Subject: Folding camera quadcopter for next season

Hello,

We sell hobby aircraft through toy and electronics shops. Customers want a GPS camera quadcopter for holidays that folds into a small bag. This is a budget product, so cost matters a great deal. We plan 60,000 a year.

Folded, with its battery in, it must fit a space of 220 x 170 x 115 mm. Nothing may be taken off to fold it, and the open position must hold by itself. Take-off mass must stay below 250 g, because of the flying rules.

It should fly gently for 20 minutes on a charge. With a charged battery, full thrust should be at least 1.7 times the weight. Customers carry spare batteries, so these must change without tools, refuse to go in upside down, and charge from USB-C outside the aircraft.

The camera records 1080p with a 120 degree view to a microSD card and sends pictures by Wi-Fi. The pilot tilts it in flight from level to straight down. It should also turn 10 degrees to each side by hand, to correct its aim. The aircraft holds position by GPS outdoors and by watching the ground indoors. It must sense obstacles ahead, behind and on both sides. Its lights must show which way it points.

Expect clumsy landings and full bags: the feet, nose, camera and obstacle sensor should take a 20 N knock. It flies in dry weather up to 35 °C, and people will leave it switched on on the ground.

Our works and regular suppliers cover casting, machining, plastics, sheet metal, wire, foam, printing, finishing and board assembly.

Please send us your proposal.

Regards,
Product purchasing

The designer's answer:

**What the brief turns into**

Thrust and mass lead. I budget 221 g, but size the rotors for about 250 g, which is 2.45 N, or 0.61 N a rotor in hover. Full thrust is set at 1.2 N a rotor. The worst structural case is 20 N up at a foot, 66.2 mm from the arm's pivot: 1.3 N·m.

**Folding four arms beside one body**

1. *Hinges at the ends of fixed outriggers.* They stand 59.5 mm from the centreline and 74 mm ahead of and behind the middle. Each arm is 58.5 mm long from pivot to rotor. Hinged at the body's 39 mm shoulders, the same arms would leave 2 x (39 + 49.3) − 172.6 = 4 mm between left and right rotor tips, and the folded front pods would need pockets in the body.

2. *All arms at one height.* Front arms fold back and rear arms forward through 120°, leaving 4.7 mm between the 26.4 mm pods. Staggered heights would allow longer arms, but need legs of two lengths. At one height, two mirror-image arms and one cover with its leg serve all four corners.

**Rotor, motor and a single cell**

3. *One 3.7 V, 3,200 mAh lithium polymer cell.* It holds 11.8 Wh. Two smaller cells in series would halve the current, but need balancing and a step-up from USB's 5 V. The price of one cell is a 24 A peak.

4. *A 173 mm rotor on a 1503 motor of 4,300 rpm/V.* Full thrust takes about 7,000 rpm and 6 A: 7,000/4,300 + 6 x 0.34 Ω = 3.7 V. A 120 mm rotor of the same shape would need about 14,500 rpm. Its back-EMF of 3.4 V leaves too little voltage to drive the current.

5. *Blades that swing on shouldered M2 screws.* They fold alongside the arm and yield in a strike; spin flings them straight. Spin also pulls them flat, to about 66.5 mm above the floor, where the front tips would meet the 67 mm high shoulder. The motor seats therefore lean 3° outward, which lifts the inner tips by 86 x sin 3° = 4.5 mm.

**A hinge that carries wires and holds itself open**

6. *Two plain bearings.* A 6 mm post on the lower shell enters the arm's cover, and a 12 mm spigot on the upper shell enters the arm. A screw through the pivot ties the shells together. The spigot is C-shaped, so that three phase wires and two light wires rise through its open side.

7. *A spring ring as the detent.* The acetal ring is 0.8 mm thick, and its two ridges click into 0.5 mm grooves at both ends of travel. I estimate 170 mN·m to release it, against 13 mN·m of rotor reaction at full throttle. Solid stops, not the ring, end the travel.

8. *Arms as 18.5 x 10.5 mm channels with 1 mm walls.* Across the pivot bore the section modulus is about 47 mm³, so the foot load gives at most 20 x 66.2 / 47 = 28 MPa. ABS yields near 40 MPa. The screwed cover adds strength and carries the hollow leg.

**A battery that slides out of the tail**

9. The 100 mm pack has a 17.8 mm keel that runs between rails 18.2 mm apart. Upside down, its full 36.8 mm width meets the rails. Its end stands 9 mm out of the tail as a grip, with a moulded latch. The USB-C socket is on the pack's side and is reached once the pack is out.

**Camera and sensors**

10. *Tilt by pushrod.* A servo on the tilt axis would stand outside the cheek, where knocks land. Instead, a 2 g servo sits behind the cradle and drives it through equal 4.5 mm cranks. Even 10 g held 10 mm off the axis needs 1 mN·m, and the anti-backlash spring adds up to 4.5. The drive is rated at 10 mN·m. The head turns 12° each way on a swivel held by an O-ring.

11. *Obstacle sensor on a turret.* Its beams are 93.8 mm above the floor, about 18 mm over the highest blade tips. Four emitters look ahead, behind and sideways; one receiver sits in the roof dome.

12. *Boards over the battery.* A tray roofs the bay and carries the motor board, the flight board and, at the tail, the GPS patch facing up. The flow camera and card slot face down through the belly. The 2 W video module lies just behind the nose vent, and its aluminium heat sink reaches under it.

13. *Lights.* The nose has a white bar. Arm lights are green in front and red behind.

**Making 60,000 a year**

- Shells, bezel, tray, arms, covers, camera housings, turret and battery case: moulded ABS. Shell and arm walls are 1 mm, with draft of at least 1° on the shells' sides and 0.6° on arms and most ribs.
- Shells part at 50.3 mm, at the top of the arm slots, so arms drop onto their posts before the top closes.
- Blades: moulded PA6, in two hands. Light bar, button, arm lenses and dome: moulded PC. Detent rings: moulded acetal.
- Turret window: die-cut PC sheet. Battery and GPS pads: die-cut foam.
- Heat sink: stamped aluminium 5052. Blade screws: cold-headed steel. Pushrod and tilt spring: bent stainless wire.
- Boards: FR4.
- Bought: motors, servo, cell, camera, video, GPS and flow modules, infrared parts, connectors, switch, O-ring, washer, copper foil and common screws.

**Assembly and service**

1. Build each arm: motor, light board, lens, cover.
2. Build the camera unit and screw it under the lower shell.
3. Fit the video module, flow camera and card socket. Plug in the flat cables, then stick on the heat sink.
4. Fit the tray and motor board. Lay in the detent rings, drop on the arms, press their wires into the forks and plug them in.
5. Fit the flight board, button, GPS and nose.
6. Screw the turret to the upper shell and plug in its lead, which has a service loop. Close the shells with ten screws from below.
7. Screw on the blades and slide in the battery.

Blades change with one screw each. An arm needs the shells opened.

**Check against the brief**

- Folded size: met, 199 x 151 x 104 mm with blades stowed, against 220 x 170 x 115 mm; 203 mm long if the camera is left looking down.
- Nothing removed to fold: met. Open position holds: to be tested, as the detent torque is an estimate.
- Mass below 250 g: **missed**. The pieces add up to an estimated 253 g against my 221 g budget, and some 4 m of wire adds about 5 g, which makes 258 g. Thinner walls are the first place to look: the shells must lose more than 8 g plus whatever the small parts on the boards weigh, while the arms keep their 1 mm. How thin the shells can be moulded and still take the knocks has to be worked out, and a complete aircraft weighed.
- 20 minutes: not shown. The motors take about 8 A in hover and the boards up to 1.3 A, so the cell lasts 3.2 Ah x 60 / 9.3 A = 21 minutes to empty. The automatic landing keeps 2 of them, which leaves 19. The total must come down to 3.2 x 60 / 22 = 8.7 A, through less mass or better blades, and be measured.
- Thrust: to be tested. By calculation it is 4.8 N / 2.53 N = 1.9 with 3.7 V at the motors, so a full 4.2 V cell may lose 0.5 V on the way at 24 A. It falls as the cell empties.
- Battery change, keying and USB-C: met. Upside down, the 16.2 mm thick pack finds only 14.7 mm between rails and tray.
- Camera card, Wi-Fi, 90° tilt and 12° trim (10° asked): met. Picture: 1080p and 120° are fitted, but with the camera level the front blades sweep through the upper corners, so a clear view is **missed**; how much they show is to be tested. Cropping them out would narrow the 120°: would you accept them there?
- Position holding and obstacle sensing: fitted, to be tested in flight.
- Heading lights: met.
- 20 N knocks: **missed** at the camera's tilt drive, otherwise to be tested. The arm has margin against one from below. One from the side twists it with up to 20 N x 45 mm = 0.9 N·m; whether the cover's three screws stiffen the channel enough has to be worked out. At the camera head's upper edge, 10 mm off the tilt axis, 20 N puts 200 mN·m on a servo that gives 30 at most. Its drive needs a slipping horn, which isn't in the model yet. The turret's two screws sit only about 3 mm from its rear edge, so each sees 20 x 16.4 / 3.2 / 2 = 51 N, to be checked against the pull-out of its thread.
- 35 °C: to be tested, in flight and standing switched on. With the video left on, I estimate 85 °C at its module's ABS bosses on a 25 °C day, so about 95 °C at 35 °C, where ABS softens. The flight board therefore switches the video off after a minute with the motors stopped, and on again when they start; motors left idling on the ground stop after 10 s. Module and heat sink take about 3.4 J a degree, so that minute adds at most 2 W x 60 s / 3.4 = 35 °C, which makes 70 °C from a start at 35 °C. After a flight it starts warmer, which the test must cover.
- Budget cost: not costed. Parts, tools and assembly have to be priced before release.

Other trade-offs: the motors are small for these rotors. Each loses 6² x 0.34 = 12 W at full throttle, so that is for bursts only. The flight board allows 2 s of it, then holds the rotors to 5,700 rpm for 10 s. That still gives 4.8 x (5,700/7,000)² = 3.2 N, 1.3 times the weight. At 12 W a 2.8 g stator warms by about 10 °C a second, and its wire faster, so a test of the windings' heat has to confirm both times. The battery connector has six blades, three to a pole, rated at 37 A. Four would carry 25 A, just short of the peak of 24 A for the motors and 1.3 A for the boards, and less than the pack's fuse. Flight current passes only that 30 A fuse in the pack, so the aircraft itself guards the cell. Cutting the motors at 3.0 V in the air would drop it on people. The flight board therefore lands the aircraft once the cell is down to 3.4 V in hover, and cuts the motors below 3.0 V only on the ground. The landing needs 2 minutes from 120 m at 1 m/s; whether 3.4 V leaves them has to be tested.

The model that follows doesn't have the lighter shells or the slipping horn yet. Please don't release it before they are in, and before you have answered the question about the picture.

design.py (build123d, millimetres) builds the pieces and their assembly, and ends with product, the parts list, where each made piece names the folder of its shop programs. Its other words: bodies: what moves as one, the first standing still; joins: how the copies of a body hold; joints: a tree, each at 0 in the pose drawn; stops: copies that meet at the end of a range; loops: pins that close a linkage; springs: their two ends; cables: drawn only; order: each copy with the way it comes from, and how far; show: about six seconds of the product at work; bends: pressed aside as the other moves; limbs: a latch, tab or flap that bends as part of its piece; yearly: how many are made in a year; spec: the ratings, loads, sizes and flows of such a product; drives: what moves each axis; tools: tool points with their payload; balances: it walks, flies, swims or balances. Part 1 of 3:

FILE: design.py
"""Folding GPS camera quadcopter. The nose points to -y; the origin lies on the floor under the middle of the four rotors."""
import math
from functools import cache

from build123d import *


# Mouldings and their screws
WALL, SMALL_WALL = 1.0, 1.2  # shells and arms, and the small covers
DRAFT, FINE_DRAFT = 1.0, 0.6  # degrees, on outer walls and on ribs and bores
PLAY, LEAD_IN = 0.1, 0.3  # a side, between mouldings that nest
BOSS_D, PILOT_D, CLEAR_D = 3.6, 1.35, 1.9  # for thread-forming screws 1.7
WELL_D, WELL_BORE, WELL_SEAT, WELL_NEST = 5.8, 3.6, 1.2, 0.8  # sunk screw seats
PILOT_DEPTH, SHORT_PILOT, RIB = 5.6, 4.8, 0.9
PCB = 0.8

# Fuselage
SEAM_Z, BELLY_Z, TAIL_Y = 50.3, 27, 71
SIDE_LEAN = 3
SHOULDER_X, SHOULDER_Y, SHOULDER_R, FLARE = 39, -28, 3.2, 3  # the sides close toward the nose by FLARE degrees
WAIST_X, WAIST_Y, WAIST_Z, TAIL_R = 25.2, -8.5, 53.5, 6
WAIST_BAND = ((-30, 25.6), (76, 9))  # y, and the half width that the sloping band reaches at BAND_TOP
BAND_TOP = 70
CREASE_W = 1.1
ROOF = (  # y, crown, half width of the deck, its edge, the crease's step, the shoulder's edge
    (-106, 62.2, 22, 62.0, 0.1, 61.5), (-88, 66.8, 22, 66.5, 0.1, 65.8), (-70, 68.7, 22, 68.3, 0.2, 66.8), (-52, 69.2, 22, 68.5, 0.6, 66.6),
    (-34, 69.0, 22, 68.0, 0.9, 65.9), (-16, 68.3, 21.6, 66.9, 1, 64.4), (2, 67.3, 20.6, 65.7, 1, 62.6), (20, 66.1, 19.2, 64.6, 1, 61),
    (38, 64.8, 17.6, 63.4, 1, 59.5), (56, 63, 15.8, 61.9, 1, 57.8), (74, 60.2, 14, 59.3, 1, 55.6))
NOSE_Y, NOSE_X, NOSE_SWEEP, NOSE_R = -103, 18.5, 45, 10
NOSE_SEAM = ((33.5, -79, 4), (20.5, -89.7, 10))  # x, y, radius
CHIN_Z, CHIN_SLOPE, CHIN_X, CHIN_R = 53.3, 18.5, 31.4, 6  # the underside of the nose
KEEL_X, FLANK_SLOPE = 22, 46
SKIRT_Y, SKIRT_Z, SKIRT_RAKE = -70.8, 35, 3
BAY_X, BAY_Y, BAY_Z = 24.2, -45, 42.5  # recess for the camera unit
BAY_VENT = (-11, 6, -60.5, -52.5)  # lets the air from the bracket's vents up to the video module
LIGHT = ((17.5, 54.9, 8), (32.9, 50.2, 3.6), (33.8, 63.9, 2), (28.8, 63.7, 3), (17.3, 61.1, 5))  # half the window: x, z, radius
LIGHT_SINK, LIGHT_LAP = 0.3, 0.7
LUG_Z, LUG_W = (50, 51.2), 7.8
VENT_X, VENT_Y, VENT_Z, VENT_SLOTS, VENT_PITCH, VENT_SLOT = 18.4, (-76, -69), 67.1, 12, 2.95, 1.7
TAIL_VENT_X, TAIL_VENT_Y, TAIL_VENT_Z, TAIL_VENT_SLOTS = 8, (40, 48.5), 63.4, 5
SPINE_X, SPINE_H = 11.5, 0.4
GILL_Y, GILL_Z, GILL_W, GILL_DEPTH = (35, 41.5), (55.5, 61.3), 3, 0.4
HAUNCH = (17.3, 61.9)
HAUNCH_SIDE = ((7.75, SEAM_Z), (7.6, 59), (5.2, 62.8))  # radius, z
HAUNCH_BLEND = ((19, 59), (28.5, 54))  # the ramp from the waist down onto a rear outrigger: x, z
EYE_D, EYE_Z, EYE_RING = 8.6, 64.5, (6.2, 3.4)
PLINTH_X, PLINTH_Y, PLINTH_Z, PLINTH_FLOOR = 13.4, (-27, 10.5), 73.5, 72.3
WING_Y, WING_Z = -1, 76.3
SPRUE_AT, SPRUE_D = (0, -4.5), 2.6
BUTTON_Y, BUTTON_D, BUTTON_TOP = -44, 15.6, 69.6
BUTTON_FLANGE, BUTTON_SEAT, BUTTON_FLOAT = 18, 67.6, 0.4  # it floats, so that no stack of tolerances holds the switch down
BUTTON_SOCKET = 4  # it stands on the switch's key while the shell comes down over it
SKID_X, SKID_Y, SKID_Z = (17, 22.4), (24.5, 34.5), 23.4
BELLY_VENT, BELLY_VENT_X, BELLY_VENT_Y = (2.6, 24, 4), (4, 13.6), (-7, 20, 46.5)  # pairs of slots under the pack: width, length, pitch
INLETS, INLET, INLET_X = 3, (1.6, 11, 3), 15.4  # air for the boards, which leaves by the vents on top

# Outriggers and hinges; u runs out along the open arm, n toward the side it folds to
HINGE_X, HINGE_Y, SPLAY, FOLD = 59.5, 74, 32.5, 120
EAR_R, EAR_LENGTH, EAR_Z, SLOT_Z = 10.7, 48, (35.6, 54), 39.5
EAR_RIM, EAR_PANEL, EAR_EDGE = 2, 0.7, 0.6
PANEL_START = {-1: 39.2, 1: 29}  # x at which the sunk panel begins, front and rear
SLOT_WALL = ((-27, EAR_R), (-17.5, 0.5), (-11, 0.5))  # u, n
HEEL, ROOT_GAP, ROOT_STEP = 4.5, 0.3, (-36.6, 33.9)  # the step under a rear outrigger: u, z
TOE, TOE_Z = (14, 2.2), 41.6  # the folded stop: its reach along the arm and its thickness
POST_D, POST_FOOT, HINGE_FLOOR, BUSH_Z = 6, 10, 37, 44.2
EAR_RIB = (-23, 5.8)  # u, n of the ribs under an outrigger's roof
EAR_MARKS, EAR_MARK = (-22, -20), (0.8, 0.2, 46.8)  # two nicks in the front outriggers: u; width, depth, z
ROOT_RIB_Y, ROOT_RIB = (-71.2, -49), 7
SPIGOT_D, SPIGOT_Z, SPIGOT_GAP = 12, 48.2, (70, 190)  # it is open between these angles, where the wires come up
WIRE_FORK_U, WIRE_FORK = -24, (4.6, 50.5)  # keeps an arm's wires in their lane while the shells close: width and floor of its notch
HINGE_PLAY = 0.15  # on the diameter
TAIL_SCREW, SHELL_JOINT_Z = (-40, 6.4), 46
WAIST_SCREW, WAIST_NOTCH_Z = (22, 11.5), 32  # its well breaks out through the flank
NOSE_SCREW = (14.5, -81)
DETENT_D, DETENT_T, DETENT_Z, PEG_D = (10.6, 17.6), 0.8, 38.7, 2
RIDGE_R, RIDGE_FLAT, RIDGE_FLANK, GROOVE, PRELOAD = (6.5, 7.9), 0.6, 45, 0.5, 0.4  # the detent's ridges and their grooves

# Arms
ARM_L, ARM_R, ARM_Z, ARM_EDGE = 58.5, 9.25, (39.7, 50.2), 0.5
POD_D, POD_Z, POD_BORE, POD_EDGE = 26.4, 57.4, 20.2, 0.7
MOTOR_Z, MOTOR_FLOOR, CANT = 53.4, 1.2, 3  # the seat leans outward, so that blades pulled flat by their spin still clear the roof
CUP_VENT_D, CUP_VENT_AT, POD_VENTS, POD_VENT, POD_VENT_U = 4.4, (7.3, 50), 3, (1.8, 6.5, 3.4), 54.4  # the wash passes through the motor and out below
ARM_VENT, ARM_VENT_U, ARM_VENT_N, ARM_VENT_PITCH = (3.2, 1), 33, 6.2, 6.4
LEG_U, LEG_TOP, LEG_FOOT, LEG_CORE_Z = ARM_L + 7.7, (6.4, 11), (4.6, 8.2), 3.5
COVER_SCREWS = ((15, 0), (ARM_L, 8.4), (ARM_L, -8.4))
COVER_SEAT_Z, COVER_HUB, BOSS_RIB_Z = 42.6, 0.7, (44, 47.6, 45.4)
BRACE_N, BRACE_U, BRACE_CREST, BRACE_H = 5.2, (43, 67), (56, 62), (1.4, 7)  # ribs that carry the leg: foot, crest, heights
LENS_U, LENS, LENS_LAP = 32, (9, 4.6), 1
ARM_BOARD_U, ARM_BOARD_W = (11, 38), 6.4
ARM_LIGHTS = {-1: ("Arm light board", "green"), 1: ("Rear light board", "red")}  # front and rear differ, so that the pilot sees the heading
PHASE_SLOT = (ARM_L - 8, 3.4, 5)  # u, length, width

# Motor 1503 and blades
BELL_D, BELL_Z, BELL_TOP, BELL_WALL, SPOKE, THREAD_RELIEF = 19.4, (1.8, 10.2), 3, 0.8, 1.2, 0.5  # top
STATOR_D, STATOR_H, STATOR_Z, TEETH, MAGNETS, AIR_GAP = 15, 3, 3, 9, 12, 0.2
BASE_D, BASE_H, BASE_PCD, TUBE_D, SHAFT_D = 15.5, 2, 12, 6.2, 2
BEARING_D, BEARING_W, BEARING_Z = 5, 1.5, (0.8, 5.5)  # MR52 / 682
BLADE_PIVOT, BLADE_EYE_D, BLADE_EYE_H, BLADE_BORE, BLADE_EDGE = 5.8, 7, 4.2, 3.1, 0.6
BLADE = (  # distance from the pivot, leading edge, trailing edge, height, pitch, thickness
    (1.8, 2.5, -2.5, 2.9, 3, 2), (5, 3.2, -6.4, 3.3, 11, 1.6), (9, 4.3, -10.8, 3.8, 15, 1.3), (14, 5.6, -12.9, 4.2, 16, 1.1), (21, 6.9, -12.7, 4.6, 15.5, 1.0),
    (30, 7.6, -11.6, 5, 14.5, 0.9), (42, 7.6, -10, 5.5, 13, 0.8), (55, 6.9, -8.2, 6, 11, 0.75), (68, 5.5, -6.3, 6.5, 9, 0.7), (80.5, 3.5, -4.7, 7, 8, 0.7))
CAMBER, TIP_CUT, BLADE_SWING = 0.03, 1, (-111, 139)  # a blade swings until it meets its partner's eye
SHOULDER_D, SHOULDER_H, SCREW_HEAD, SCREW_THREAD = 2.9, 4.4, (5.4, 1), (2, 3)  # M2 blade screw
SCREW_PITCH, SCREW_BLANK, SCREW_EDGE, RECESS = 0.4, 1.74, 0.5, (2.4, 0.6, 1)

# Camera unit
TILT_Y, TILT_Z, TILT, PAN = -93.7, 31.5, 90, 12
CAP_D, CAP_X, CAP_STEPS, CAP_PIN = 18.6, (21.2, 26), ((14.4, 27.3), (10, 28.6)), 3.5
CAP_OVAL, CAP_OVAL_AT = (2.6, 4.8), (23.4, 34.3)
CHEEK_X, CHEEK_Y, CHEEK_Z = 19.9, -73.5, (24.5, 39)
CHEEK_ROOT, CHEEK_TAPER_Y, CHEEK_FOOT, CHEEK_FILLET = 17.5, -84, 17, 3.6  # the cheeks thicken inward toward the bracket, whose corners are rounded behind them
CAP_PEG, CAP_PEG_D = (-79, 27.8), 2.5
BRACKET_X, BRACKET_Y, BRACKET_Z = 19, (-72.6, -45.4), 27.8
BRACKET_VENTS, BRACKET_VENT, BRACKET_VENT_AT = 4, (2.2, 14, 3.6), (-5.8, -59)
BRACKET_SCREWS = ((-15.6, -58), (-7.6, -69.3), (-2.5, -48.7))
DISC_D, DISC_X, DISC_GROOVE = 17, (15, 19.4), (17.4, 0.8, 0.5)
YOKE_X, YOKE_Z, YOKE_DEPTH, YOKE_GUSSET = (14.2, 16.3), (15.5, 19.2), 7, 4.5
SWIVEL_D, SWIVEL_Z, SWIVEL_SEAT, SWIVEL_PIN, NECK_D, NECK_GAP = 13, (15, 20), 17, 3.7, 11.4, 0.3
O_RING, O_RING_SEAT, PAN_KEY = (4, 1.5), (7.6, 0.85), (3, 3.9, 5.4, 1.5)  # key: width, from and to radius, height
HEAD = ((-103.3, 9.8, 25.4, 41.8, 4), (-100.5, 11, 23.4, 43.4, 4.8), (-94, 11.8, 21.7, 44.7, 5), (-86, 12, 21.3, 45, 5))  # y, half width, bottom, top, radius
HEAD_LID = (-83, 10.6, 22.8, 43.5, 4)
LENS_Z, HOOD, HOOD_FLOOR, HOOD_Y, LENS_D = 33.8, (16, 13, 2.6), (11, 9, 1.5), -100.6, 6.4
GRILLE, GRILLE_PITCH, GRILLE_W, GRILLE_Y, GRILLE_DEPTH = 7, 2.1, 1, (-99, -93.5), 0.35
HEAD_SCREWS = ((7.3, 40.4), (-7.3, 26.6))  # x, z
SENSOR, SENSOR_Y, HOLDER = (12.5, 12.5), -91, 8.5
CRANK, CRANK_START, ROD_D, ROD_X = 4.5, 45, 1, 23.2
SERVO_Y, SERVO_Z, SERVO_TOP = -61.8, 33.2, 17.6
SERVO, SERVO_AXIS, SERVO_EARS, SERVO_SPLINE = (16, 8.2, 16), 4, (21.5, 1, 4), (3, 3.4)  # 2 g servo; ears: span, thickness, depth
HORN_X = (19.4, 21)
SPRING_WIRE, SPRING_R, SPRING_COILS, SPRING_PITCH, SPRING_BEND, SPRING_PRELOAD = 0.35, 2.4, 7, 0.37, 0.6, 90  # the tilt's bias spring; its preload is in degrees
SPRING_X, SPRING_HOOKS, SPRING_ANCHOR = -21.6, (-17.2, -19.6), (-85.5, 34.5)  # its first coil, the tips in cradle and cheek, and the hole in the cheek

# Turret
NECK_X, NECK_Y, NECK_Z, NECK_LEAN = 11.3, (-23.6, 6.4), 85, 2
TURRET_X, TURRET_Y, TURRET_Z, TURRET_R = 12.5, (-25, 6), 102.4, 3.8
BEAM_Y, BEAM_Z, TUBE, DOME_D, DOME_TOP, WINDOW_HOLE = -5.6, 93.8, (6, 3.8, 14.7), 5.2, 104.3, 5.3  # tube: outside, bore, end
NECK_SCREWS, TURRET_SCREWS = ((0, -18), (0, 1)), ((6.5, 2), (-6.5, 2))
TURRET_SLOT, TURRET_BOARD_Z, LEDGE_GAP = (-7, 7, -14.8, -7.4), 89.5, 0.3
RECEIVER, DOME_SEAT = (3, 4, 0.8), 0.5  # eye, sleeve, and how far the eye stands above the roof

# Battery, tray, boards and modules
PACK_X, PACK_Y, PACK_Z, PACK_WALL = 18.4, (-20, TAIL_Y + 9), (28.2, 44.4), 0.9  # its end stands out of the tail as a grip
PACK_KEEL, PACK_PLAY, PACK_STOP = 8.9, 0.2, (6, 34.5)  # the keel runs between two rails, and keys the pack; the stops' length and top
PACK_NOSE, LID_NOSE, MOUTH_FLARE, TRAY_FLARE = (3.5, 1.2), (1.5, 0.4), (1, 0.5), (0.9, 0.7)  # lead-ins: length and rise
GRIP_Y, GRIP = (73.4, 75.4, 77.4), (0.9, 0.6)  # ribs on the pack's end: width and height
CELL, CELL_Y, CELL_Z = (34, 70, 11.4), 34.6, 31
CELL_PAD, CELL_PAD_X, LEAD_SLOT = (10, 10, 1), 10.6, 2.2  # foam between cell and bulkhead, and the slots for the leads
LATCH_X, LATCH_Y, LATCH_T, LATCH_SLIT, TAB_Y, TAB_Z = 7, (52, 77.6), (2.3, 1.3), 1, 75.8, 25.2  # thickness at root and tip
BARB_X, BARB_Y, BARB, BARB_PLAY, LATCH_LIFT = 4.5, (64.7, 67.7), 0.8, 0.3, 4.3  # the lift is in degrees
PACK_VENTS, PACK_VENT, PACK_VENT_X = 3, (1.4, 6, 2.6), 13.4  # under and over the charger: width, length, pitch
PACK_BOARD_Y, PACK_BOARD_X, PACK_BOARD_Z, PACK_SCREWS = (-18.8, -2.6), 17, 39.2, ((-13.5, -15.4), (7.6, -11.4))
USB_Y, USB_W = -10.5, 9.4  # USB-C receptacle
SOCKET, BLADES, BLADE_PITCH, CONTACT = (18, 6.5, 3.5), 6, 2.5, (0.5, 4.9, 2.2)  # blade connector, three blades to a pole
PLUG_Y, CONTACT_END = (-25, -20.5), 0.6  # the blades' tips stay clear of the socket's floor
TRAY_X, TRAY_Y, TRAY_Z, TRAY_WING = 18.7, -43.5, 44.6, (25.4, -14.5)
TRAY_SCREWS, TRAY_REST_Y = ((21.4, -29), (21.4, 37)), 65.5
TRAY_WINDOWS = ((-19, 19, -41, -29.8), (-12.5, 12.5, -25.2, -12), (-16, 16, -9.5, 25.5), (-12.5, 12.5, 28, 37), (-16.4, -11.6, 41, 67), (11.6, 16.4, 41, 67))
MOTOR_BOARD, MOTOR_BOARD_Z, MOTOR_BOARD_HOLE = (19.5, -27, 33), 48.9, (15.5, (-23.5, 29.5))  # half width, front, rear
FLIGHT_BOARD, FLIGHT_BOARD_Z, FLIGHT_BOARD_HOLE = (26, -50, -14.5), 55.5, (22.5, (-40.5, -18))
SWITCH_W, SWITCH_H, SWITCH_BODY, SWITCH_KEY, SWITCH_TRAVEL = 6, 12, 3.5, 3.5, 0.25
SWITCH_PROP = (0, -45.3)  # a post under the switch
GPS_Y, GPS_TABLE_Z, GPS_BOARD, GPS_PATCH, GPS_PAD, FOIL = 50, 51, 20, (15, 4), 2, 0.1
VIDEO_X, VIDEO_Y, VIDEO_Z, VIDEO_SCREWS = 15, (-70, -47), 48.3, ((-12, -67), (12, -50))
VIDEO_CAN, SINK_AT = 2, (11.5, -65.5)  # height of the module's can, and the heat sink on it, which leaves the aerial's end of the board free
SINK, SINK_T, SINK_BEND, SINK_CORNER, SINK_PILOT = (29, 23, 13.5), 0.3, 0.6, 2, (3, -7.5)  # width, length, height; the pilot hole's diameter and y
FLAT_SOCKET, CARD_RIBBON_X = (8, 3, 1.2), 4  # for the two flat cables, on top of the video module
FLOW_Y, FLOW_Z, FLOW_BOARD, FLOW_SCREW, FLOW_LENS = -36, 32.8, (22, 11), 8, 7
CARD_X, CARD_Y, CARD_SOCKET, CARD = 8, -28.4, (14, 1.8, 15), (11.2, 1)  # microSD, 11 x 15 x 1, which goes in through the belly
RIBBON_X, RIBBON_W, RIBBON_SLOT_Y, RIBBON_EXIT_Z, SERVO_HOLE = 0, 6, -64.3, 26.5, (-16.2, -51)
NOSE_BOARD_X, NOSE_BOARD_Y, NOSE_BOARD_Z = 20, -84.6, (52, 61)
SOCKETS = {  # JST SH on the flight board: x, y, ways; only plugs with the same supply pins are alike
    "servo": (-20.5, -46.5, 4), "flow": (-11, -46.5, 3), "video": (11.5, -46.5, 4), "nose": (20.5, -46.5, 2),
    "turret": (-13, -17.8, 5), "motors": (0, -17.8, 10), "gps": (13, -17.8, 6)}
LINK_SOCKET_Y, SH_HEIGHT = -12.2, 5.4
LINK = ("FEED", "FEED", "GND", "GND", "VSW", "LIGHTS", "DSHOT0", "DSHOT1", "DSHOT2", "DSHOT3")  # pins 1 to 10 of both link sockets, which face the same way
BRIDGE_Y, BRIDGE_PITCH = 8.4, 5.8  # twelve half bridges in two rows
ARM_SOCKET_X, ARM_SOCKET, ARM_WAYS, ARM_PITCH = 17.2, (4.4, 11.9, 6, 8), 5, 2  # width, length, height, height with its plug
ARM_PADS, NOSE_PADS, ANTENNA_PAD = ((21, 1.4), (21, -1.4)), ((1.1, 7.6), (-1.1, 7.6)), (-24, -30)
LEAD_PITCH = 2.54
PHASE_WIRE, THIN_WIRE, CELL_WIRE, RIBBON_T = 0.9, 0.6, 1.8, 0.3  # 26, 30 and 18 AWG
TURRET_PADS = [(x, -11.4) for x in (-2.7, -0.9, 0.9, 2.7)]
CELL_PADS, THERMISTOR_PADS = ((3.2, -7.4), (-3.2, -10.8)), ((0.9, -4), (-0.9, -4))

SUB, KEEP = Mode.SUBTRACT, Mode.INTERSECT
FAR = 130  # past everything on the fuselage


def tan(degrees):
    return math.tan(math.radians(degrees))


def polar(radius, degrees, about=(0, 0)):
    return about[0] + radius * math.cos(math.radians(degrees)), about[1] + radius * math.sin(math.radians(degrees))


def rect(x0, x1, y0, y1, radius=0):
    return [(x0, y0, radius), (x1, y0, radius), (x1, y1, radius), (x0, y1, radius)]


def centred(x, y, width, height, radius=0):
    return rect(x - width / 2, x + width / 2, y - height / 2, y + height / 2, radius)


def spoke(start, end, degrees, width, about=(0, 0)):
    """The corners of a rib that runs out from a point, between two radii."""
    return [polar(side * width / 2, degrees + 90, polar(r, degrees, about)) for r, side in ((start, -1), (end, -1), (end, 1), (start, 1))]


def both(half):
    """Corners or places on the +x side, followed by their mirror images."""
    return [*half, *((-c[0], *c[1:]) for c in reversed(half) if c[0])]


def level(axis, at):
    """The sketch plane across an axis: its coordinates are (x, y), (x, z) or (y, z)."""
    return {"z": Plane.XY.offset(at), "y": Plane.XZ.offset(-at), "x": Plane.YZ.offset(at)}[axis]


def outline(corners, at, axis="z", inset=0.0):
    """A closed outline through corners (a, b, radius), moved in by inset."""
    points = [Vector(*c[:2]) for c in corners]
    hand = math.copysign(1, sum(p.cross(q).Z for p, q in zip(points, points[1:] + points[:1])))
    bends = []
    for k, corner in enumerate(corners):
        u, v = (points[k] - points[k - 1]).normalized(), (points[(k + 1) % len(points)] - points[k]).normalized()
        turn = math.atan2(u.cross(v).Z, u.dot(v))
        left = Vector(-u.Y - v.Y, u.X + v.X).normalized()
        tip = points[k] + left * (hand * inset / math.cos(turn / 2))
        radius = max(corner[2] - inset * hand * math.copysign(1, turn), 0.2) if corner[2:] and corner[2] else 0
        reach = radius * abs(math.tan(turn / 2))
        bends.append((tip - u * reach, tip + left * math.copysign(radius / math.cos(turn / 2) - radius, turn), tip + v * reach))
    edges = []
    for bend, following in zip(bends, bends[1:] + bends[:1]):
        if (bend[2] - bend[0]).length > 1e-6:
            edges.append(Edge.make_three_point_arc(*bend))
        if (following[0] - bend[2]).length > 1e-6:
            edges.append(Edge.make_line(bend[2], following[0]))
    return level(axis, at) * Wire(edges)


def blend(*sections, ruled=True, mode=Mode.ADD):
    """Feature: a loft through outlines."""
    add(Solid.make_loft(list(sections), ruled), mode=mode)


def pad(corners, start, end, draft=0.0, axis="z", inset=0.0, mode=Mode.ADD):
    """Feature: an outline extruded from start to end, narrowing by the draft."""
    first = outline(corners, start, axis, inset)
    if draft:
        blend(first, outline(corners, end, axis, inset + abs(end - start) * tan(draft)), mode=mode)
    else:
        add(Solid.extrude(Face(first), level(axis, end).origin - level(axis, start).origin), mode=mode)


def posts(places, d, start, end, draft=0.0, axis="z", mode=Mode.ADD):
    """Feature: a round boss or hole at each place, d across at start and narrowing by the draft."""
    length, way = abs(end - start), level(axis, end).origin - level(axis, start).origin
    planes = [Plane(level(axis, start).from_local_coords(tuple(p[:2])), z_dir=way) for p in places]
    add([Solid.make_cone(d / 2, d / 2 - length * tan(draft), length, p) if draft else Solid.make_cylinder(d / 2, length, p) for p in planes], mode=mode)


def turned(profile, at=(0, 0), mode=Mode.ADD):
    """Feature: a profile (radius, z, corner radius) revolved about an upright axis."""
    add(Solid.revolve(Face(outline(profile, 0, "y")), 360, Axis.Z).moved(Location((*at, 0))), mode=mode)


def vent_rows(places, count, size, start, end):
    """A row of vent slots along y at each place; size is their width, length and pitch."""
    width, length, pitch = size
    with BuildSketch(Plane.XY.offset(start), mode=Mode.PRIVATE) as rows:
        with Locations(*places), GridLocations(pitch, 0, count, 1):
            SlotOverall(length, width, rotation=90)
    return [Solid.extrude(face, (0, 0, end - start)) for face in rows.sketch.faces()]


def mirrored(shape, plane=Plane.YZ):
    """Feature: a shape's mirror image, as a piece of its own."""
    with BuildPart() as image:
        mirror(shape, about=plane)
    return image.part


# ---------------------------------------------------------------- Fuselage

FRONT_HINGE = Location((HINGE_X, -HINGE_Y, 0), -SPLAY)
CORNERS = ((1, -1), (-1, -1), (1, 1), (-1, 1))  # front left, front right, rear left, rear right, as the pilot sits


def on_ear(u, n, corner):
    """The place (x, y) of a point on the outrigger at that corner."""
    x, y = polar(n, 90 - SPLAY, polar(u, -SPLAY, (HINGE_X, -HINGE_Y)))
    return x * corner[0], -y * corner[1]


def at_ears(shape, ends=(-1, 1)):
    """Copies of an outrigger's feature at the front (-1) and the rear (1), on both sides."""
    front = shape.moved(FRONT_HINGE)
    left = [front if end < 0 else front.mirror(Plane.XZ) for end in ends]
    return [*left, *(s.mirror(Plane.YZ) for s in left)]


def side_x(y):
    return SHOULDER_X + (y - SHOULDER_Y) * tan(FLARE)


def chin_z(y):
    return CHIN_Z - (y - NOSE_Y) * tan(CHIN_SLOPE)


EAR = [(-EAR_LENGTH, -EAR_R), (EAR_R, -EAR_R, EAR_R), (EAR_R, EAR_R, EAR_R), (-EAR_LENGTH, EAR_R)]
WELL_SCREWS = [on_ear(*TAIL_SCREW, c) for c in CORNERS[2:]] + both([WAIST_SCREW])
SHELL_SCREWS = [on_ear(0, 0, c) for c in CORNERS] + WELL_SCREWS  # one runs through each pivot, and ties its two ears together
POST_Z = SHELL_JOINT_Z + WELL_NEST
PACK_BED = CELL_Z - PACK_WALL  # the pack's underside beside its keel
RAIL_X, RAIL_Z = PACK_KEEL + PACK_PLAY, PACK_BED - PACK_PLAY
PACK_RIM = PACK_Z[1] - PACK_WALL
DETENT_R = sum(DETENT_D) / 4
EAR_CEILING = EAR_Z[1] - EAR_PANEL - WALL
FLOOR_Z = BELLY_Z + WALL
NOSE_ZONE = both([(SHOULDER_X + 8, -FAR), (SHOULDER_X + 8, NOSE_SEAM[0][1]), *NOSE_SEAM])
SHOULDER_BACK = (SHOULDER_Y - WAIST_Y) / (SHOULDER_X - WAIST_X)  # y a millimetre of x, along the shoulder's rear face


@cache
def roof(inset, floor):
    """The crowned back with its crease and rounded shoulders, from nose to tail."""
    sections = []
    for y, crown, deck, edge, step, shoulder in ROOF:
        rise = (crown - edge) / 0.55
        side = [(side_x(y) - (z - SEAM_Z) * tan(SIDE_LEAN), z, r) for z, r in ((floor - 2 * inset, 0), (shoulder, SHOULDER_R))]
        sections.append(outline(both([*side, (deck + CREASE_W, edge - step), (deck, edge), (0, edge + rise, 0.9 * deck ** 2 / rise)]), y, "y", inset))
    return Solid.make_loft(sections)


def nose_plan():
    out = SHOULDER_X + 8
    return both([(NOSE_X, NOSE_Y, NOSE_R), (out, NOSE_Y + (out - NOSE_X) * tan(NOSE_SWEEP)), (out, SHOULDER_Y + 8 * SHOULDER_BACK), (WAIST_X - 8, WAIST_Y - 8 * SHOULDER_BACK)])


@cache
def waist(inset):
    """The narrow rear body with its sloping band."""
    with BuildPart() as body:
        side = [(WAIST_X - (z - SEAM_Z) * tan(SIDE_LEAN), z, r) for z, r in ((SEAM_Z - 5, 0), (WAIST_Z, 4))]
        blend(*(outline(both([*side, (x - 1.5, BAND_TOP + 2)]), y, "y", inset) for y, x in WAIST_BAND))
        tail = both([(WAIST_X + 0.2, -FAR), (WAIST_X + 0.2, TAIL_Y - TAIL_R), (WAIST_X - TAIL_R, TAIL_Y + 0.1)])
        pad(tail, SEAM_Z - 4, BAND_TOP, 1.5, inset=inset, mode=KEEP)
    return body.part


@cache
def nose_zone(draft=0.0, gap=0.0):
    """What lies ahead of the bezel's seam."""
    with BuildPart() as zone:
        if draft:
            blend(*(outline(NOSE_ZONE, z, inset=-gap - abs(z - SEAM_Z) * tan(draft)) for z in (BELLY_Z, SEAM_Z, PLINTH_Z)))
        else:
            pad(NOSE_ZONE, BELLY_Z, PLINTH_Z)
    return zone.part


@cache
def chin(inset):
    """What lies above the sloping underside of the nose."""
    with BuildPart() as body:
        lift = inset * (1 / math.cos(math.radians(CHIN_SLOPE)) - 1)
        blend(*(outline(both([(CHIN_X, chin_z(y) + lift, CHIN_R), (CHIN_X + 15, chin_z(y) + lift + 15), (CHIN_X + 15, FAR)]), y, "y", inset) for y in (NOSE_Y - 4, SKIRT_Y + 4)))
    return body.part


@cache
def upper_hull(inset):
    """The upper shell's body: its outside at 0, the room inside it at WALL."""
    with BuildPart() as plan:
        pad(nose_plan(), SEAM_Z - 4, PLINTH_Z, SIDE_LEAN, inset=inset - 4 * tan(SIDE_LEAN))
        add(waist(inset * 1.15))
    with BuildPart() as ear:
        if inset:
            pad(EAR, SEAM_Z - inset, EAR_CEILING + WALL - inset, DRAFT, inset=inset * 1.3)
        else:
            top = (EAR_Z[1] - SEAM_Z) * tan(DRAFT)
            blend(outline(EAR, SEAM_Z), outline(EAR, EAR_Z[1] - EAR_EDGE, inset=top), outline(EAR, EAR_Z[1], inset=top + EAR_EDGE))
    with BuildPart() as ramp:
        (x0, z0), (x1, z1) = HAUNCH_BLEND
        pad([(x0 - 4, z0), (x0, z0), (x1 + 5, z1 - 5 * (z0 - z1) / (x1 - x0)), (x1 + 5, SEAM_Z - 3), (x0 - 4, SEAM_Z - 3)], -TAIL_Y, 0, axis="y", inset=inset)
        with BuildPart(mode=Mode.PRIVATE) as width:
            pad(EAR, EAR_CEILING + 0.3 - inset, z0 + 1, 12, inset=1.4 * inset + 0.4)
        add(width.part.moved(FRONT_HINGE), mode=KEEP)
    with BuildPart() as hull:
        add(roof(inset, SEAM_Z))
        add(plan.part, mode=KEEP)
        add(at_ears(ear.part))
        add(at_ears(ramp.part.moved(FRONT_HINGE.inverse()), [1]))
        (r0, z0), (r1, z1), (r2, z2) = HAUNCH_SIDE
        for place in both([HAUNCH]):
            turned([(0, z0 - inset), (r0 - inset, z0 - inset), (r1 - inset, z1 - inset / 3, 6), (r2 - inset * 0.7, z2 - inset), (0, z2 - inset)], place)
        plinth = rect(-PLINTH_X, PLINTH_X, *PLINTH_Y, 1.6)
        if inset:
            pad(plinth, PLINTH_FLOOR - inset, WAIST_Z + 7, -3, inset=inset)
        else:
            blend(outline(plinth, WAIST_Z + 8, inset=-1), outline(plinth, PLINTH_Z - EAR_EDGE), outline(plinth, PLINTH_Z, inset=EAR_EDGE))
    return hull.part


@cache
def upper_openings():
    """Vents, the button's hole and the turret's seat, all formed from outside."""
    with BuildPart() as cuts:
        for half, ys, floor, slots in ((VENT_X, VENT_Y, VENT_Z, VENT_SLOTS), (TAIL_VENT_X, TAIL_VENT_Y, TAIL_VENT_Z, TAIL_VENT_SLOTS)):
            pad(rect(-half + 0.4, half - 0.4, ys[0] + 0.4, ys[1] - 0.4, 0.8), floor, floor + 3, -15)
            with BuildSketch(Plane.XY.offset(floor + 0.5)):
                with Locations((0, sum(ys) / 2)), GridLocations(VENT_PITCH, 0, slots, 1):
                    RectangleRounded(VENT_SLOT, min(ys[1] - ys[0] - 1.2, 6), 0.4)
            extrude(amount=-WALL - 0.5)
        posts([(0, BUTTON_Y)], BUTTON_D + 4 * PLAY, BUTTON_SEAT, PLINTH_Z, -DRAFT)
        pad(rect(-NECK_X, NECK_X, *NECK_Y, 1.2), PLINTH_FLOOR, WING_Z + 1, -DRAFT, inset=-PLAY)
        pad(rect(*TURRET_SLOT, 1), PLINTH_FLOOR - WALL, PLINTH_Z)
        posts(NECK_SCREWS, CLEAR_D, PLINTH_FLOOR - WALL, PLINTH_Z)
    return cuts.part


@cache
def make_upper_shell():
    with BuildPart() as spine:
        pad(rect(-SPINE_X, SPINE_X, PLINTH_Y[1] - 2, TAIL_Y - 2, 1), WAIST_Z + 5, PLINTH_Z, 10, inset=-1)
        add(roof(0, SEAM_Z).moved(Location((0, 0, SPINE_H))), mode=KEEP)
    with BuildPart() as gills:
        for y in GILL_Y:
            pad(rect(y - GILL_W / 2, y + GILL_W / 2, *GILL_Z), -SHOULDER_X, SHOULDER_X, axis="x")
        pad(rect(-WAIST_X + 7, WAIST_X - 7, 0, TAIL_Y), SEAM_Z, PLINTH_Z, mode=SUB)
        add(waist(GILL_DEPTH), mode=SUB)
    with BuildPart() as inside:
        posts(SHELL_SCREWS, BOSS_D, SHELL_JOINT_Z, PLINTH_Z, -FINE_DRAFT)
        posts(both([NOSE_SCREW]), BOSS_D, LUG_Z[1], PLINTH_Z, -FINE_DRAFT)
        for x, y in both([WAIST_SCREW]):  # webs to the side wall
            pad(centred(x + math.copysign(2, x), y, 4, BOSS_D - 0.6), SEAM_Z + 0.2, PLINTH_Z, -FINE_DRAFT)
        for x, y in both([(side_x(y) - 2, y) for y in ROOT_RIB_Y]):  # carry the front outriggers' sides up to the roof
            pad(centred(x, y, ROOT_RIB + 2, RIB), SEAM_Z + 0.2, PLINTH_Z, -FINE_DRAFT)
        for half, ys, floor in ((VENT_X, VENT_Y, VENT_Z), (TAIL_VENT_X, TAIL_VENT_Y, TAIL_VENT_Z)):
            pad(rect(-half, half, *ys, 1.2), floor - WALL, PLINTH_Z, -20, inset=-0.5)
        posts([(0, BUTTON_Y)], BUTTON_FLANGE + 1, BUTTON_SEAT, PLINTH_Z, -20)
        for (_, y), way in zip(NECK_SCREWS, (-1, 1)):  # ribs under the turret's screws
            pad(centred(0, y + way * 2.6, 2 * PLINTH_X, RIB), PLINTH_FLOOR - WALL - 2.5, PLINTH_Z, -FINE_DRAFT)
        for x, y in both([(NOSE_BOARD_X / 2, NOSE_BOARD_Y - PCB / 2)]):  # these keep the nose lights in their grooves
            pad(centred(x, y, RIB, 3), NOSE_BOARD_Z[1] + 2 * PLAY, PLINTH_Z, -FINE_DRAFT)
        with BuildPart(mode=Mode.PRIVATE) as spigot:  # the upper bearing, round the pivot screw's boss
            posts([(0, 0)], SPIGOT_D, SPIGOT_Z + LEAD_IN, EAR_Z[1], -FINE_DRAFT)
            posts([(0, 0)], SPIGOT_D, SPIGOT_Z + LEAD_IN, SPIGOT_Z, 35)
            posts([(0, 0)], SPIGOT_D - 2 * WALL, SPIGOT_Z, EAR_Z[1], DRAFT, mode=SUB)
            pad([(0, 0), *(polar(2 * SPIGOT_D, a) for a in SPIGOT_GAP)], SPIGOT_Z, EAR_Z[1], DRAFT, mode=SUB)
            spokes = [spoke(SPIGOT_D / 2 - 0.5, EAR_R - 0.9, a, RIB) for a in (-60, 0, 60)]
            for rib in (*spokes, *(rect(EAR_RIB[0], end, side * EAR_RIB[1] - RIB / 2, side * EAR_RIB[1] + RIB / 2) for side, end in ((-1, 0), (1, 3.6)))):
                pad(rib, SEAM_Z, EAR_Z[1], -FINE_DRAFT)  # the detent presses the arm up against these
            for a in (-120, 0):  # webs from the boss
                pad(spoke(PILOT_D, SPIGOT_D / 2 - 0.5, a, RIB), SPIGOT_Z + WALL, EAR_Z[1], -FINE_DRAFT)
        add(at_ears(spigot.part))
    with BuildPart() as limit:
        add(upper_hull(WALL / 2))
        pad(rect(-FAR, FAR, -FAR, FAR), BELLY_Z, SEAM_Z + 0.1)
    with BuildPart() as shell:
        add(upper_hull(0))
        add(spine.part)
        for side in (1, -1):
            wing = [(WING_Y - 3, PLINTH_Z - 1), (PLINTH_Y[1] - 0.8, PLINTH_Z - 1), (PLINTH_Y[1] - 1.1, WING_Z, 0.6), (WING_Y + 0.6, WING_Z, 1)]
            with BuildPart(mode=Mode.PRIVATE) as cheek:
                pad(wing, side * (NECK_X - 1), side * (PLINTH_X + 1), axis="x")
                pad(rect(-PLINTH_X, PLINTH_X, *PLINTH_Y, 1.6), PLINTH_Z - 1, WING_Z + 1, 4, inset=0.1, mode=KEEP)
            add(cheek.part)
        posts(both([HAUNCH]), EYE_D, HAUNCH_SIDE[2][1] - 0.5, EYE_Z, 5)
        with BuildSketch(Plane.XY.offset(EYE_Z)):
            with Locations(*both([HAUNCH])):
                Circle(EYE_RING[0] / 2)
                Circle(EYE_RING[1] / 2, mode=SUB)
        extrude(amount=-EAR_PANEL, mode=SUB)
        for end, x in PANEL_START.items():
            r = EAR_R - EAR_RIM
            start = [((x - HINGE_X) / math.cos(math.radians(SPLAY)) - n * tan(SPLAY), n, 0.5) for n in (r, -r)]
            with BuildPart(mode=Mode.PRIVATE) as panel:
                pad([(r, -r, r), (r, r, r), *start], EAR_Z[1] + 0.1, EAR_Z[1] - EAR_PANEL, 15)
            add(at_ears(panel.part, [end]), mode=SUB)
        add(gills.part, mode=SUB)
        add(upper_hull(WALL), mode=SUB)
        add(inside.part & limit.part)
        add(upper_openings(), mode=SUB)
        posts([SPRUE_AT], SPRUE_D, PLINTH_FLOOR, WING_Z, DRAFT)  # the sprue is clipped here, under the turret
        posts(SHELL_SCREWS, PILOT_D, SHELL_JOINT_Z, SHELL_JOINT_Z + PILOT_DEPTH, mode=SUB)
        posts(both([NOSE_SCREW]), PILOT_D, LUG_Z[1], LUG_Z[1] + PILOT_DEPTH, mode=SUB)
        add(nose_zone(FINE_DRAFT, 0.05), mode=SUB)
    return shell.part


@cache
def arm_slot(grow=0.0, floor=SLOT_Z):
    """The room in an outrigger that the arm swings through: the wall behind the heel is the open stop."""
    with BuildPart() as slot:
        clear, out = ARM_R + ROOT_GAP, EAR_R + 3
        (u0, n0), (u1, n1), _ = SLOT_WALL
        flank = polar(ARM_R + 0.2, FOLD + 90)
        stop = polar((flank[1] - n1) / -math.sin(math.radians(FOLD)), FOLD, flank)
        corners = [(u0 + (out - n0) * (u1 - u0) / (n1 - n0), out), (u1, n1), stop, polar(2.2, FOLD, flank), (-HEEL - 0.05, -5), (-HEEL - 0.05, -out), (out, -out), (out, out)]
        draft = FINE_DRAFT if floor < SLOT_Z - WALL else -FINE_DRAFT  # from the floor: a wall round the slot, else the slot itself
        pad(corners, floor, SEAM_Z + 3, draft, inset=-grow)
        posts([(0, 0)], 2 * (clear + grow), floor, SEAM_Z + 3, draft)
    return slot.part


@cache
def lower_hull(inset):
    """The lower shell's body: its outside at 0, the room inside it at WALL."""
    top = SEAM_Z + inset
    with BuildPart() as keel:
        pad(both([(KEEL_X, BELLY_Z, 4), (KEEL_X + 30, BELLY_Z + 30 * tan(FLANK_SLOPE))]), -FAR, FAR, axis="y", inset=inset)
        profile = [(SKIRT_Y - SKIRT_RAKE * 2, SEAM_Z + 8), (SKIRT_Y + SKIRT_RAKE, SKIRT_Z, 1.5), (BAY_Y - 0.2, SKIRT_Z), (BAY_Y + 0.2, BELLY_Z - 5), (FAR, BELLY_Z - 5), (FAR, SEAM_Z + 8)]
        pad(profile, -FAR, FAR, axis="x", inset=inset, mode=KEEP)
        add(chin(inset))
    with BuildPart() as ear:
        if inset:
            pad(EAR, top, EAR_Z[0] + inset, DRAFT, inset=inset)
            add(arm_slot(inset * 1.3, EAR_Z[0]), mode=SUB)
            pad(rect(-HEEL - 1, FAR, -FAR, FAR), BELLY_Z, top, mode=SUB)
        else:
            low = (SEAM_Z - EAR_Z[0]) * tan(DRAFT)
            blend(outline(EAR, SEAM_Z), outline(EAR, EAR_Z[0] + EAR_EDGE, inset=low), outline(EAR, EAR_Z[0], inset=low + EAR_EDGE))
    with BuildPart() as step:
        pad(rect(-EAR_LENGTH, ROOT_STEP[0], 0.8 - EAR_R, EAR_R - 0.8, 1.4), EAR_Z[0] + WALL + inset, ROOT_STEP[1] + inset, 2, inset=inset)
    with BuildPart() as hull:
        front = NOSE_SEAM[1][1] - 3
        plan = both([(side_x(front), front), (SHOULDER_X, SHOULDER_Y), (WAIST_X, WAIST_Y), (WAIST_X, TAIL_Y - TAIL_R), (WAIST_X - TAIL_R, TAIL_Y)])
        pad(plan, top, BELLY_Z - 1, DRAFT, inset=inset)
        add(keel.part, mode=KEEP)
        add(at_ears(ear.part))
        add(at_ears(step.part, [1]))
        pad(rect(-BAY_X, BAY_X, -FAR, BAY_Y + 0.3, 1), BAY_Z + inset, BELLY_Z - 2, -DRAFT, inset=-inset, mode=SUB)
        for side in (1, -1):
            pad(rect(*(side * x for x in SKID_X), *SKID_Y, 1.5), SKID_Z + inset, FLOOR_Z + 0.5, -5, inset=inset + 0.3)
    return hull.part


@cache
def lower_openings():
    """Screw wells, vents and windows, all formed from outside."""
    with BuildPart() as cuts:
        posts(SHELL_SCREWS, WELL_BORE, SHELL_JOINT_Z - WELL_SEAT, BELLY_Z - 0.5, -FINE_DRAFT)
        posts(SHELL_SCREWS, CLEAR_D, SHELL_JOINT_Z - WELL_SEAT, SHELL_JOINT_Z)
        posts(both([NOSE_SCREW]), WELL_BORE, LUG_Z[0] - WELL_SEAT, BAY_Z, -FINE_DRAFT)
        posts(both([NOSE_SCREW]), CLEAR_D, LUG_Z[0] - WELL_SEAT, LUG_Z[0])
        posts([(0, FLOW_Y)], FLOW_LENS + 4 * PLAY, BELLY_Z - 0.5, FLOOR_Z)
        add(vent_rows(both([(x, y) for x in BELLY_VENT_X for y in BELLY_VENT_Y]), 2, BELLY_VENT, BELLY_Z - 0.5, FLOOR_Z))
        for x, y in both([WAIST_SCREW]):
            pad(centred(x + math.copysign(2.5, x), y, 5, WELL_BORE - 0.4), WAIST_NOTCH_Z, BELLY_Z - 0.5, -DRAFT)
        add(vent_rows(both([(INLET_X, FLOW_Y)]), INLETS, INLET, BELLY_Z - 0.5, FLOOR_Z))
        pad(rect(-CARD[0] / 2 - 0.4, CARD[0] / 2 + 0.4, CARD_Y, CARD_Y + CARD_SOCKET[1] + 0.8, 0.5), BELLY_Z - 0.5, FLOOR_Z)
        pad(rect(-BARB_X, BARB_X, *BARB_Y), BELLY_Z - 0.5, FLOOR_Z, inset=-BARB_PLAY)
        posts(BRACKET_SCREWS, CLEAR_D, BAY_Z - 0.5, BAY_Z + WALL)
        pad(centred(RIBBON_X, RIBBON_SLOT_Y, RIBBON_W + 2, 4, 1), BAY_Z - 0.5, BAY_Z + WALL)
        pad(rect(*BAY_VENT, 1), BAY_Z - 0.5, BAY_Z + WALL)
        pad(centred(*SERVO_HOLE, 3, 7.6, 0.5), BAY_Z - 0.5, BAY_Z + WALL)
        with BuildPart(mode=Mode.PRIVATE) as ear:
            posts([(0, 0)], POST_FOOT - 3, SLOT_Z - 1.6, EAR_Z[0] - 0.5, -DRAFT)
            posts([polar(DETENT_R, FOLD / 2 + a) for a in (-90, 90)], PEG_D + PLAY, EAR_Z[0] - 0.5, HINGE_FLOOR)
            for pocket in ([(-23.3, 9), (-17, 2.2), (-14.2, 2.2), (-18.1, 9)], [(-15.6, 9), (-11.8, 2.4), (-7.6, 9)]):  # on both sides of the folded stop
                pad([(*corner, 0.4) for corner in pocket], SLOT_Z - WALL, EAR_Z[0] - 0.5, -DRAFT)
        add(at_ears(ear.part))
    return cuts.part


@cache
def battery_mouth():
    """The opening in the tail has the pack's section, so that its steps refuse a pack that comes upside down."""
    section = both([(RAIL_X, FLOOR_Z), (RAIL_X + 0.05, RAIL_Z), (PACK_X + PACK_PLAY, RAIL_Z), (PACK_X + PACK_PLAY + 0.3, SEAM_Z + 2)])
    length, rise = MOUTH_FLARE
    flared = [(x + math.copysign(rise, x) * (abs(x) < PACK_X), z - rise * (z < SEAM_Z)) for x, z in section]
    sill = TAIL_Y - (SEAM_Z + WALL - FLOOR_Z) * tan(DRAFT) + 0.1
    with BuildPart() as mouth:
        blend(*(outline(corners, y, "y") for corners, y in ((section, TAIL_Y - 5), (section, sill - length), (flared, sill), (flared, TAIL_Y + 3))))
    return mouth.part

@cache
def ear_seat():
    """The arm's slot with the toe that is its folded stop, and under it the recess for the detent ring round the pivot post."""
    with BuildPart() as seat:
        add(arm_slot())
        posts([(0, 0)], DETENT_D[1] + 0.5, HINGE_FLOOR, SLOT_Z + 1, -DRAFT)
        pad(spoke(4, TOE[0], FOLD, TOE[1], polar(ARM_R + 0.05 + TOE[1] / 2, FOLD + 90)), EAR_Z[0], TOE_Z, mode=SUB)
        posts([(0, 0)], POST_FOOT, SLOT_Z, EAR_Z[0], -DRAFT, mode=SUB)
        top = POST_D / 2 - (POST_Z - SLOT_Z) * tan(FINE_DRAFT)
        turned([(0, SLOT_Z), (POST_D / 2, SLOT_Z), (top, POST_Z - LEAD_IN), (top - LEAD_IN, POST_Z), (0, POST_Z)], mode=SUB)
    return seat.part


@cache
def make_lower_shell():
    with BuildPart() as inside:
        posts(WELL_SCREWS, WELL_D, POST_Z, BELLY_Z, -FINE_DRAFT)
        posts(both([NOSE_SCREW]), WELL_D, LUG_Z[0], BAY_Z, -FINE_DRAFT)
        with BuildPart(mode=Mode.PRIVATE) as web:  # the tail's wells join the outriggers' sides
            u, n = TAIL_SCREW
            pad(rect(u - WELL_D / 2 + 0.4, u + WELL_D / 2 - 0.4, n, EAR_R), SHELL_JOINT_Z, BELLY_Z, -FINE_DRAFT)
        add(at_ears(web.part, [1]))
        posts(both(TRAY_SCREWS), BOSS_D, TRAY_Z, BELLY_Z, -FINE_DRAFT)
        for x, y in both([TRAY_SCREWS[1], WAIST_SCREW]):  # webs to the side wall
            pad(centred(x + math.copysign(2, x), y, 4, BOSS_D - 0.6), TRAY_Z, BELLY_Z, -FINE_DRAFT)
        for x, y in both([WAIST_SCREW]):  # walls round the notch in the flank
            pad(centred(x + math.copysign(2, x), y, 4, WELL_D - 0.6), WAIST_NOTCH_Z + WALL, BELLY_Z, -FINE_DRAFT)
        for x, y in both([(PACK_X + 4.2, TRAY_REST_Y)]):  # the tray's tail rests on these
            pad(centred(x, y, 7, WALL), TRAY_Z, BELLY_Z, -FINE_DRAFT)
        face = PACK_Y[0] + (PACK_RIM - PACK_STOP[1]) * tan(FINE_DRAFT)
        for x0, x1 in (sorted((side * RAIL_X, side * (RAIL_X + RIB))) for side in (1, -1)):  # the pack's rails, which end in its stops
            pad(rect(x0, x1, face - 1, TAIL_Y), RAIL_Z, BELLY_Z)
            pad(rect(x0, x1, face - PACK_STOP[0], face), PACK_STOP[1], BELLY_Z, -FINE_DRAFT)
        posts(VIDEO_SCREWS, BOSS_D, VIDEO_Z, BAY_Z, -FINE_DRAFT)
        posts(both([(FLOW_SCREW, FLOW_Y)]), BOSS_D, FLOW_Z, BELLY_Z, -FINE_DRAFT)
    with BuildPart() as fork:
        gap, floor = WIRE_FORK
        pad(centred(WIRE_FORK_U, 0, RIB, gap + 2 * WALL), EAR_CEILING - 2 * PLAY, EAR_Z[0] + 0.5, -FINE_DRAFT)
        pad(centred(WIRE_FORK_U, 0, 3, gap), floor, EAR_CEILING, -5, mode=SUB)
    with BuildPart() as nicks:
        width, depth, z = EAR_MARK
        for u in EAR_MARKS:
            pad(rect(u - width / 2, u + width / 2, -EAR_R - 1, depth - EAR_R), z, SEAM_Z + WALL)
    with BuildPart() as shell:
        add(lower_hull(0))
        add(lower_hull(WALL), mode=SUB)
        add(inside.part & lower_hull(WALL / 2))
        for half, back, seat, foot, lap in ((NOSE_BOARD_X, NOSE_BOARD_Y, NOSE_BOARD_Z[0], chin_z(NOSE_BOARD_Y) + 0.7, 1.2), (CARD_X, CARD_Y, FLOOR_Z, FLOOR_Z - 0.5, 0.8)):
            for side in (1, -1):  # grooved posts for the nose lights and the card socket
                pad(rect(*sorted((side * (half - lap), side * (half + 1.2))), back - PCB - 1.1, back + 1.1), seat + 3, foot, -FINE_DRAFT)
            pad(rect(-half, half, back - PCB, back), seat, seat + 4, inset=-PLAY, mode=SUB)
        posts([SWITCH_PROP], 2.6, FLIGHT_BOARD_Z - PLAY, BAY_Z + 0.5, -FINE_DRAFT)
        pad(centred(SERVO_TOP - 9, SERVO_Y + SERVO_AXIS, WALL, 10), SERVO_Z + SERVO[1] / 2, BAY_Z + 0.5, -DRAFT)  # holds the servo down
        add(at_ears(fork.part))
        add(at_ears(ear_seat()), mode=SUB)
        add(at_ears(nicks.part, [-1]), mode=SUB)
        add(lower_openings(), mode=SUB)
        add(battery_mouth(), mode=SUB)
        posts(SHELL_SCREWS, BOSS_D + 2 * PLAY, SHELL_JOINT_Z, SEAM_Z, -5, mode=SUB)
        posts(both(TRAY_SCREWS), PILOT_D, TRAY_Z, TRAY_Z - PILOT_DEPTH, mode=SUB)
        posts(VIDEO_SCREWS, PILOT_D, VIDEO_Z, BAY_Z + WALL, mode=SUB)
        posts(both([(FLOW_SCREW, FLOW_Y)]), PILOT_D, FLOW_Z, FLOOR_Z, mode=SUB)
        add(nose_zone(FINE_DRAFT, 0.05), mode=SUB)
    return shell.part


@cache
def nose(inset):
    with BuildPart() as body:
        add(roof(inset, BAY_Z))
        pad(nose_plan(), BELLY_Z, PLINTH_Z, inset=inset, mode=KEEP)
        add(chin(inset), mode=KEEP)
    return body.part


@cache
def make_nose_bezel():
    with BuildPart() as bezel:
        add(nose(0))
        add(nose(WALL), mode=SUB)
        add(nose_zone(), mode=KEEP)
        pad(both(LIGHT), NOSE_Y - 1, NOSE_SEAM[0][1], axis="y", mode=SUB)
        for x, y in both([NOSE_SCREW]):  # lugs, trapped on the front shell screws
            with BuildPart(mode=Mode.PRIVATE) as lug:
                pad(rect(x - LUG_W / 2, x + LUG_W / 2, *LUG_Z), y + 3, NOSE_Y, -FINE_DRAFT, "y", 0.04)
                add(chin(WALL / 2), mode=KEEP)
            add(lug.part)
        posts(both([NOSE_SCREW]), CLEAR_D + PLAY, LUG_Z[0] - 0.5, LUG_Z[1] + 0.5, mode=SUB)
    return bezel.part


@cache
def make_light_bar():
    with BuildPart() as flange:
        pad(both(LIGHT), NOSE_Y, NOSE_SEAM[0][1] - 4, axis="y", inset=-LIGHT_LAP)
        pad(nose_plan(), BELLY_Z, PLINTH_Z, inset=WALL, mode=KEEP)
        add(roof(WALL + PLAY, BAY_Z), mode=KEEP)
        add(chin(WALL + PLAY), mode=KEEP)
    with BuildPart() as bar:
        pad(both(LIGHT), NOSE_Y, NOSE_SEAM[0][1] - 3, axis="y", inset=PLAY)
        pad(nose_plan(), BELLY_Z, PLINTH_Z, inset=LIGHT_SINK, mode=KEEP)
        add(flange.part)
        pad(nose_plan(), BELLY_Z, PLINTH_Z, inset=2 * WALL, mode=SUB)
    return bar.part


SWITCH_TOP = FLIGHT_BOARD_Z + PCB + SWITCH_H
BUTTON_RIM = BUTTON_SEAT - BUTTON_FLOAT


@cache
def make_power_button():
    with BuildPart() as button:
        r, flange, under = BUTTON_D / 2, BUTTON_FLANGE / 2, BUTTON_RIM - SMALL_WALL
        bore, mouth = SWITCH_KEY / 2 + PLAY, SWITCH_TOP - BUTTON_SOCKET
        turned([(0, SWITCH_TOP), (bore, SWITCH_TOP), (bore + 0.05, mouth + LEAD_IN), (bore + LEAD_IN, mouth), (bore + SMALL_WALL, mouth), (bore + SMALL_WALL + 0.05, SWITCH_TOP),
                (r - SMALL_WALL - 0.1, SWITCH_TOP), (r - SMALL_WALL, under), (flange, under), (flange, BUTTON_RIM), (r, BUTTON_RIM), (r - 0.05, BUTTON_TOP, 0.5), (0, BUTTON_TOP)])
    return button.part


# ---------------------------------------------------------------- Arms, motors and blades

ARM_PLAN = [(-ARM_R, -ARM_R, ARM_R), (ARM_L, -ARM_R), (ARM_L, ARM_R), (-ARM_R, ARM_R, ARM_R)]
POD = (ARM_L, 0)
MOTOR_SEAT = Pos(*POD, POD_Z - WALL) * Rot(0, CANT, 0) * Pos(0, 0, MOTOR_Z - POD_Z + WALL)  # the bell stays centred in the pod's mouth
MOTOR_SCREWS = [MOTOR_SEAT * Pos(*polar(BASE_PCD / 2, a), -MOTOR_FLOOR) for a in (0, 120, 240)]
COVER_TOP = ARM_Z[0] + WALL


@cache
def motor_cup(wall, floor):
    """The pod's cup down to its leaning seat, grown by a wall and a floor."""
    with BuildPart() as cup:
        posts([POD], POD_BORE + 2 * wall, MOTOR_Z - floor - 1, POD_Z, -FINE_DRAFT)
        split(bisect_by=Plane(MOTOR_SEAT).offset(-floor))
    return cup.part


def ridges(angles, radii, crest, foot, mode=Mode.ADD):
    """Feature: radial ridges of the detent, or the grooves that they click into."""
    half = RIDGE_FLAT / 2
    with BuildPart(mode=Mode.PRIVATE) as ridge:
        pad(both([(half + (crest - foot) / tan(RIDGE_FLANK), foot), (half, crest)]), *radii, axis="x")
    add([ridge.part.rotate(Axis.Z, a) for a in angles], mode=mode)


@cache
def arm_room(inset):
    with BuildPart() as room:
        pad(ARM_PLAN, ARM_Z[0] - 0.5, ARM_Z[1] - inset, FINE_DRAFT, inset=inset)
        posts([POD], POD_D - 2 * inset, ARM_Z[0] - 0.5, POD_Z - 1.1 * inset, FINE_DRAFT)
        add(motor_cup(RIB * inset, MOTOR_FLOOR * inset), mode=SUB)  # the motor's cup hangs in the pod
    return room.part
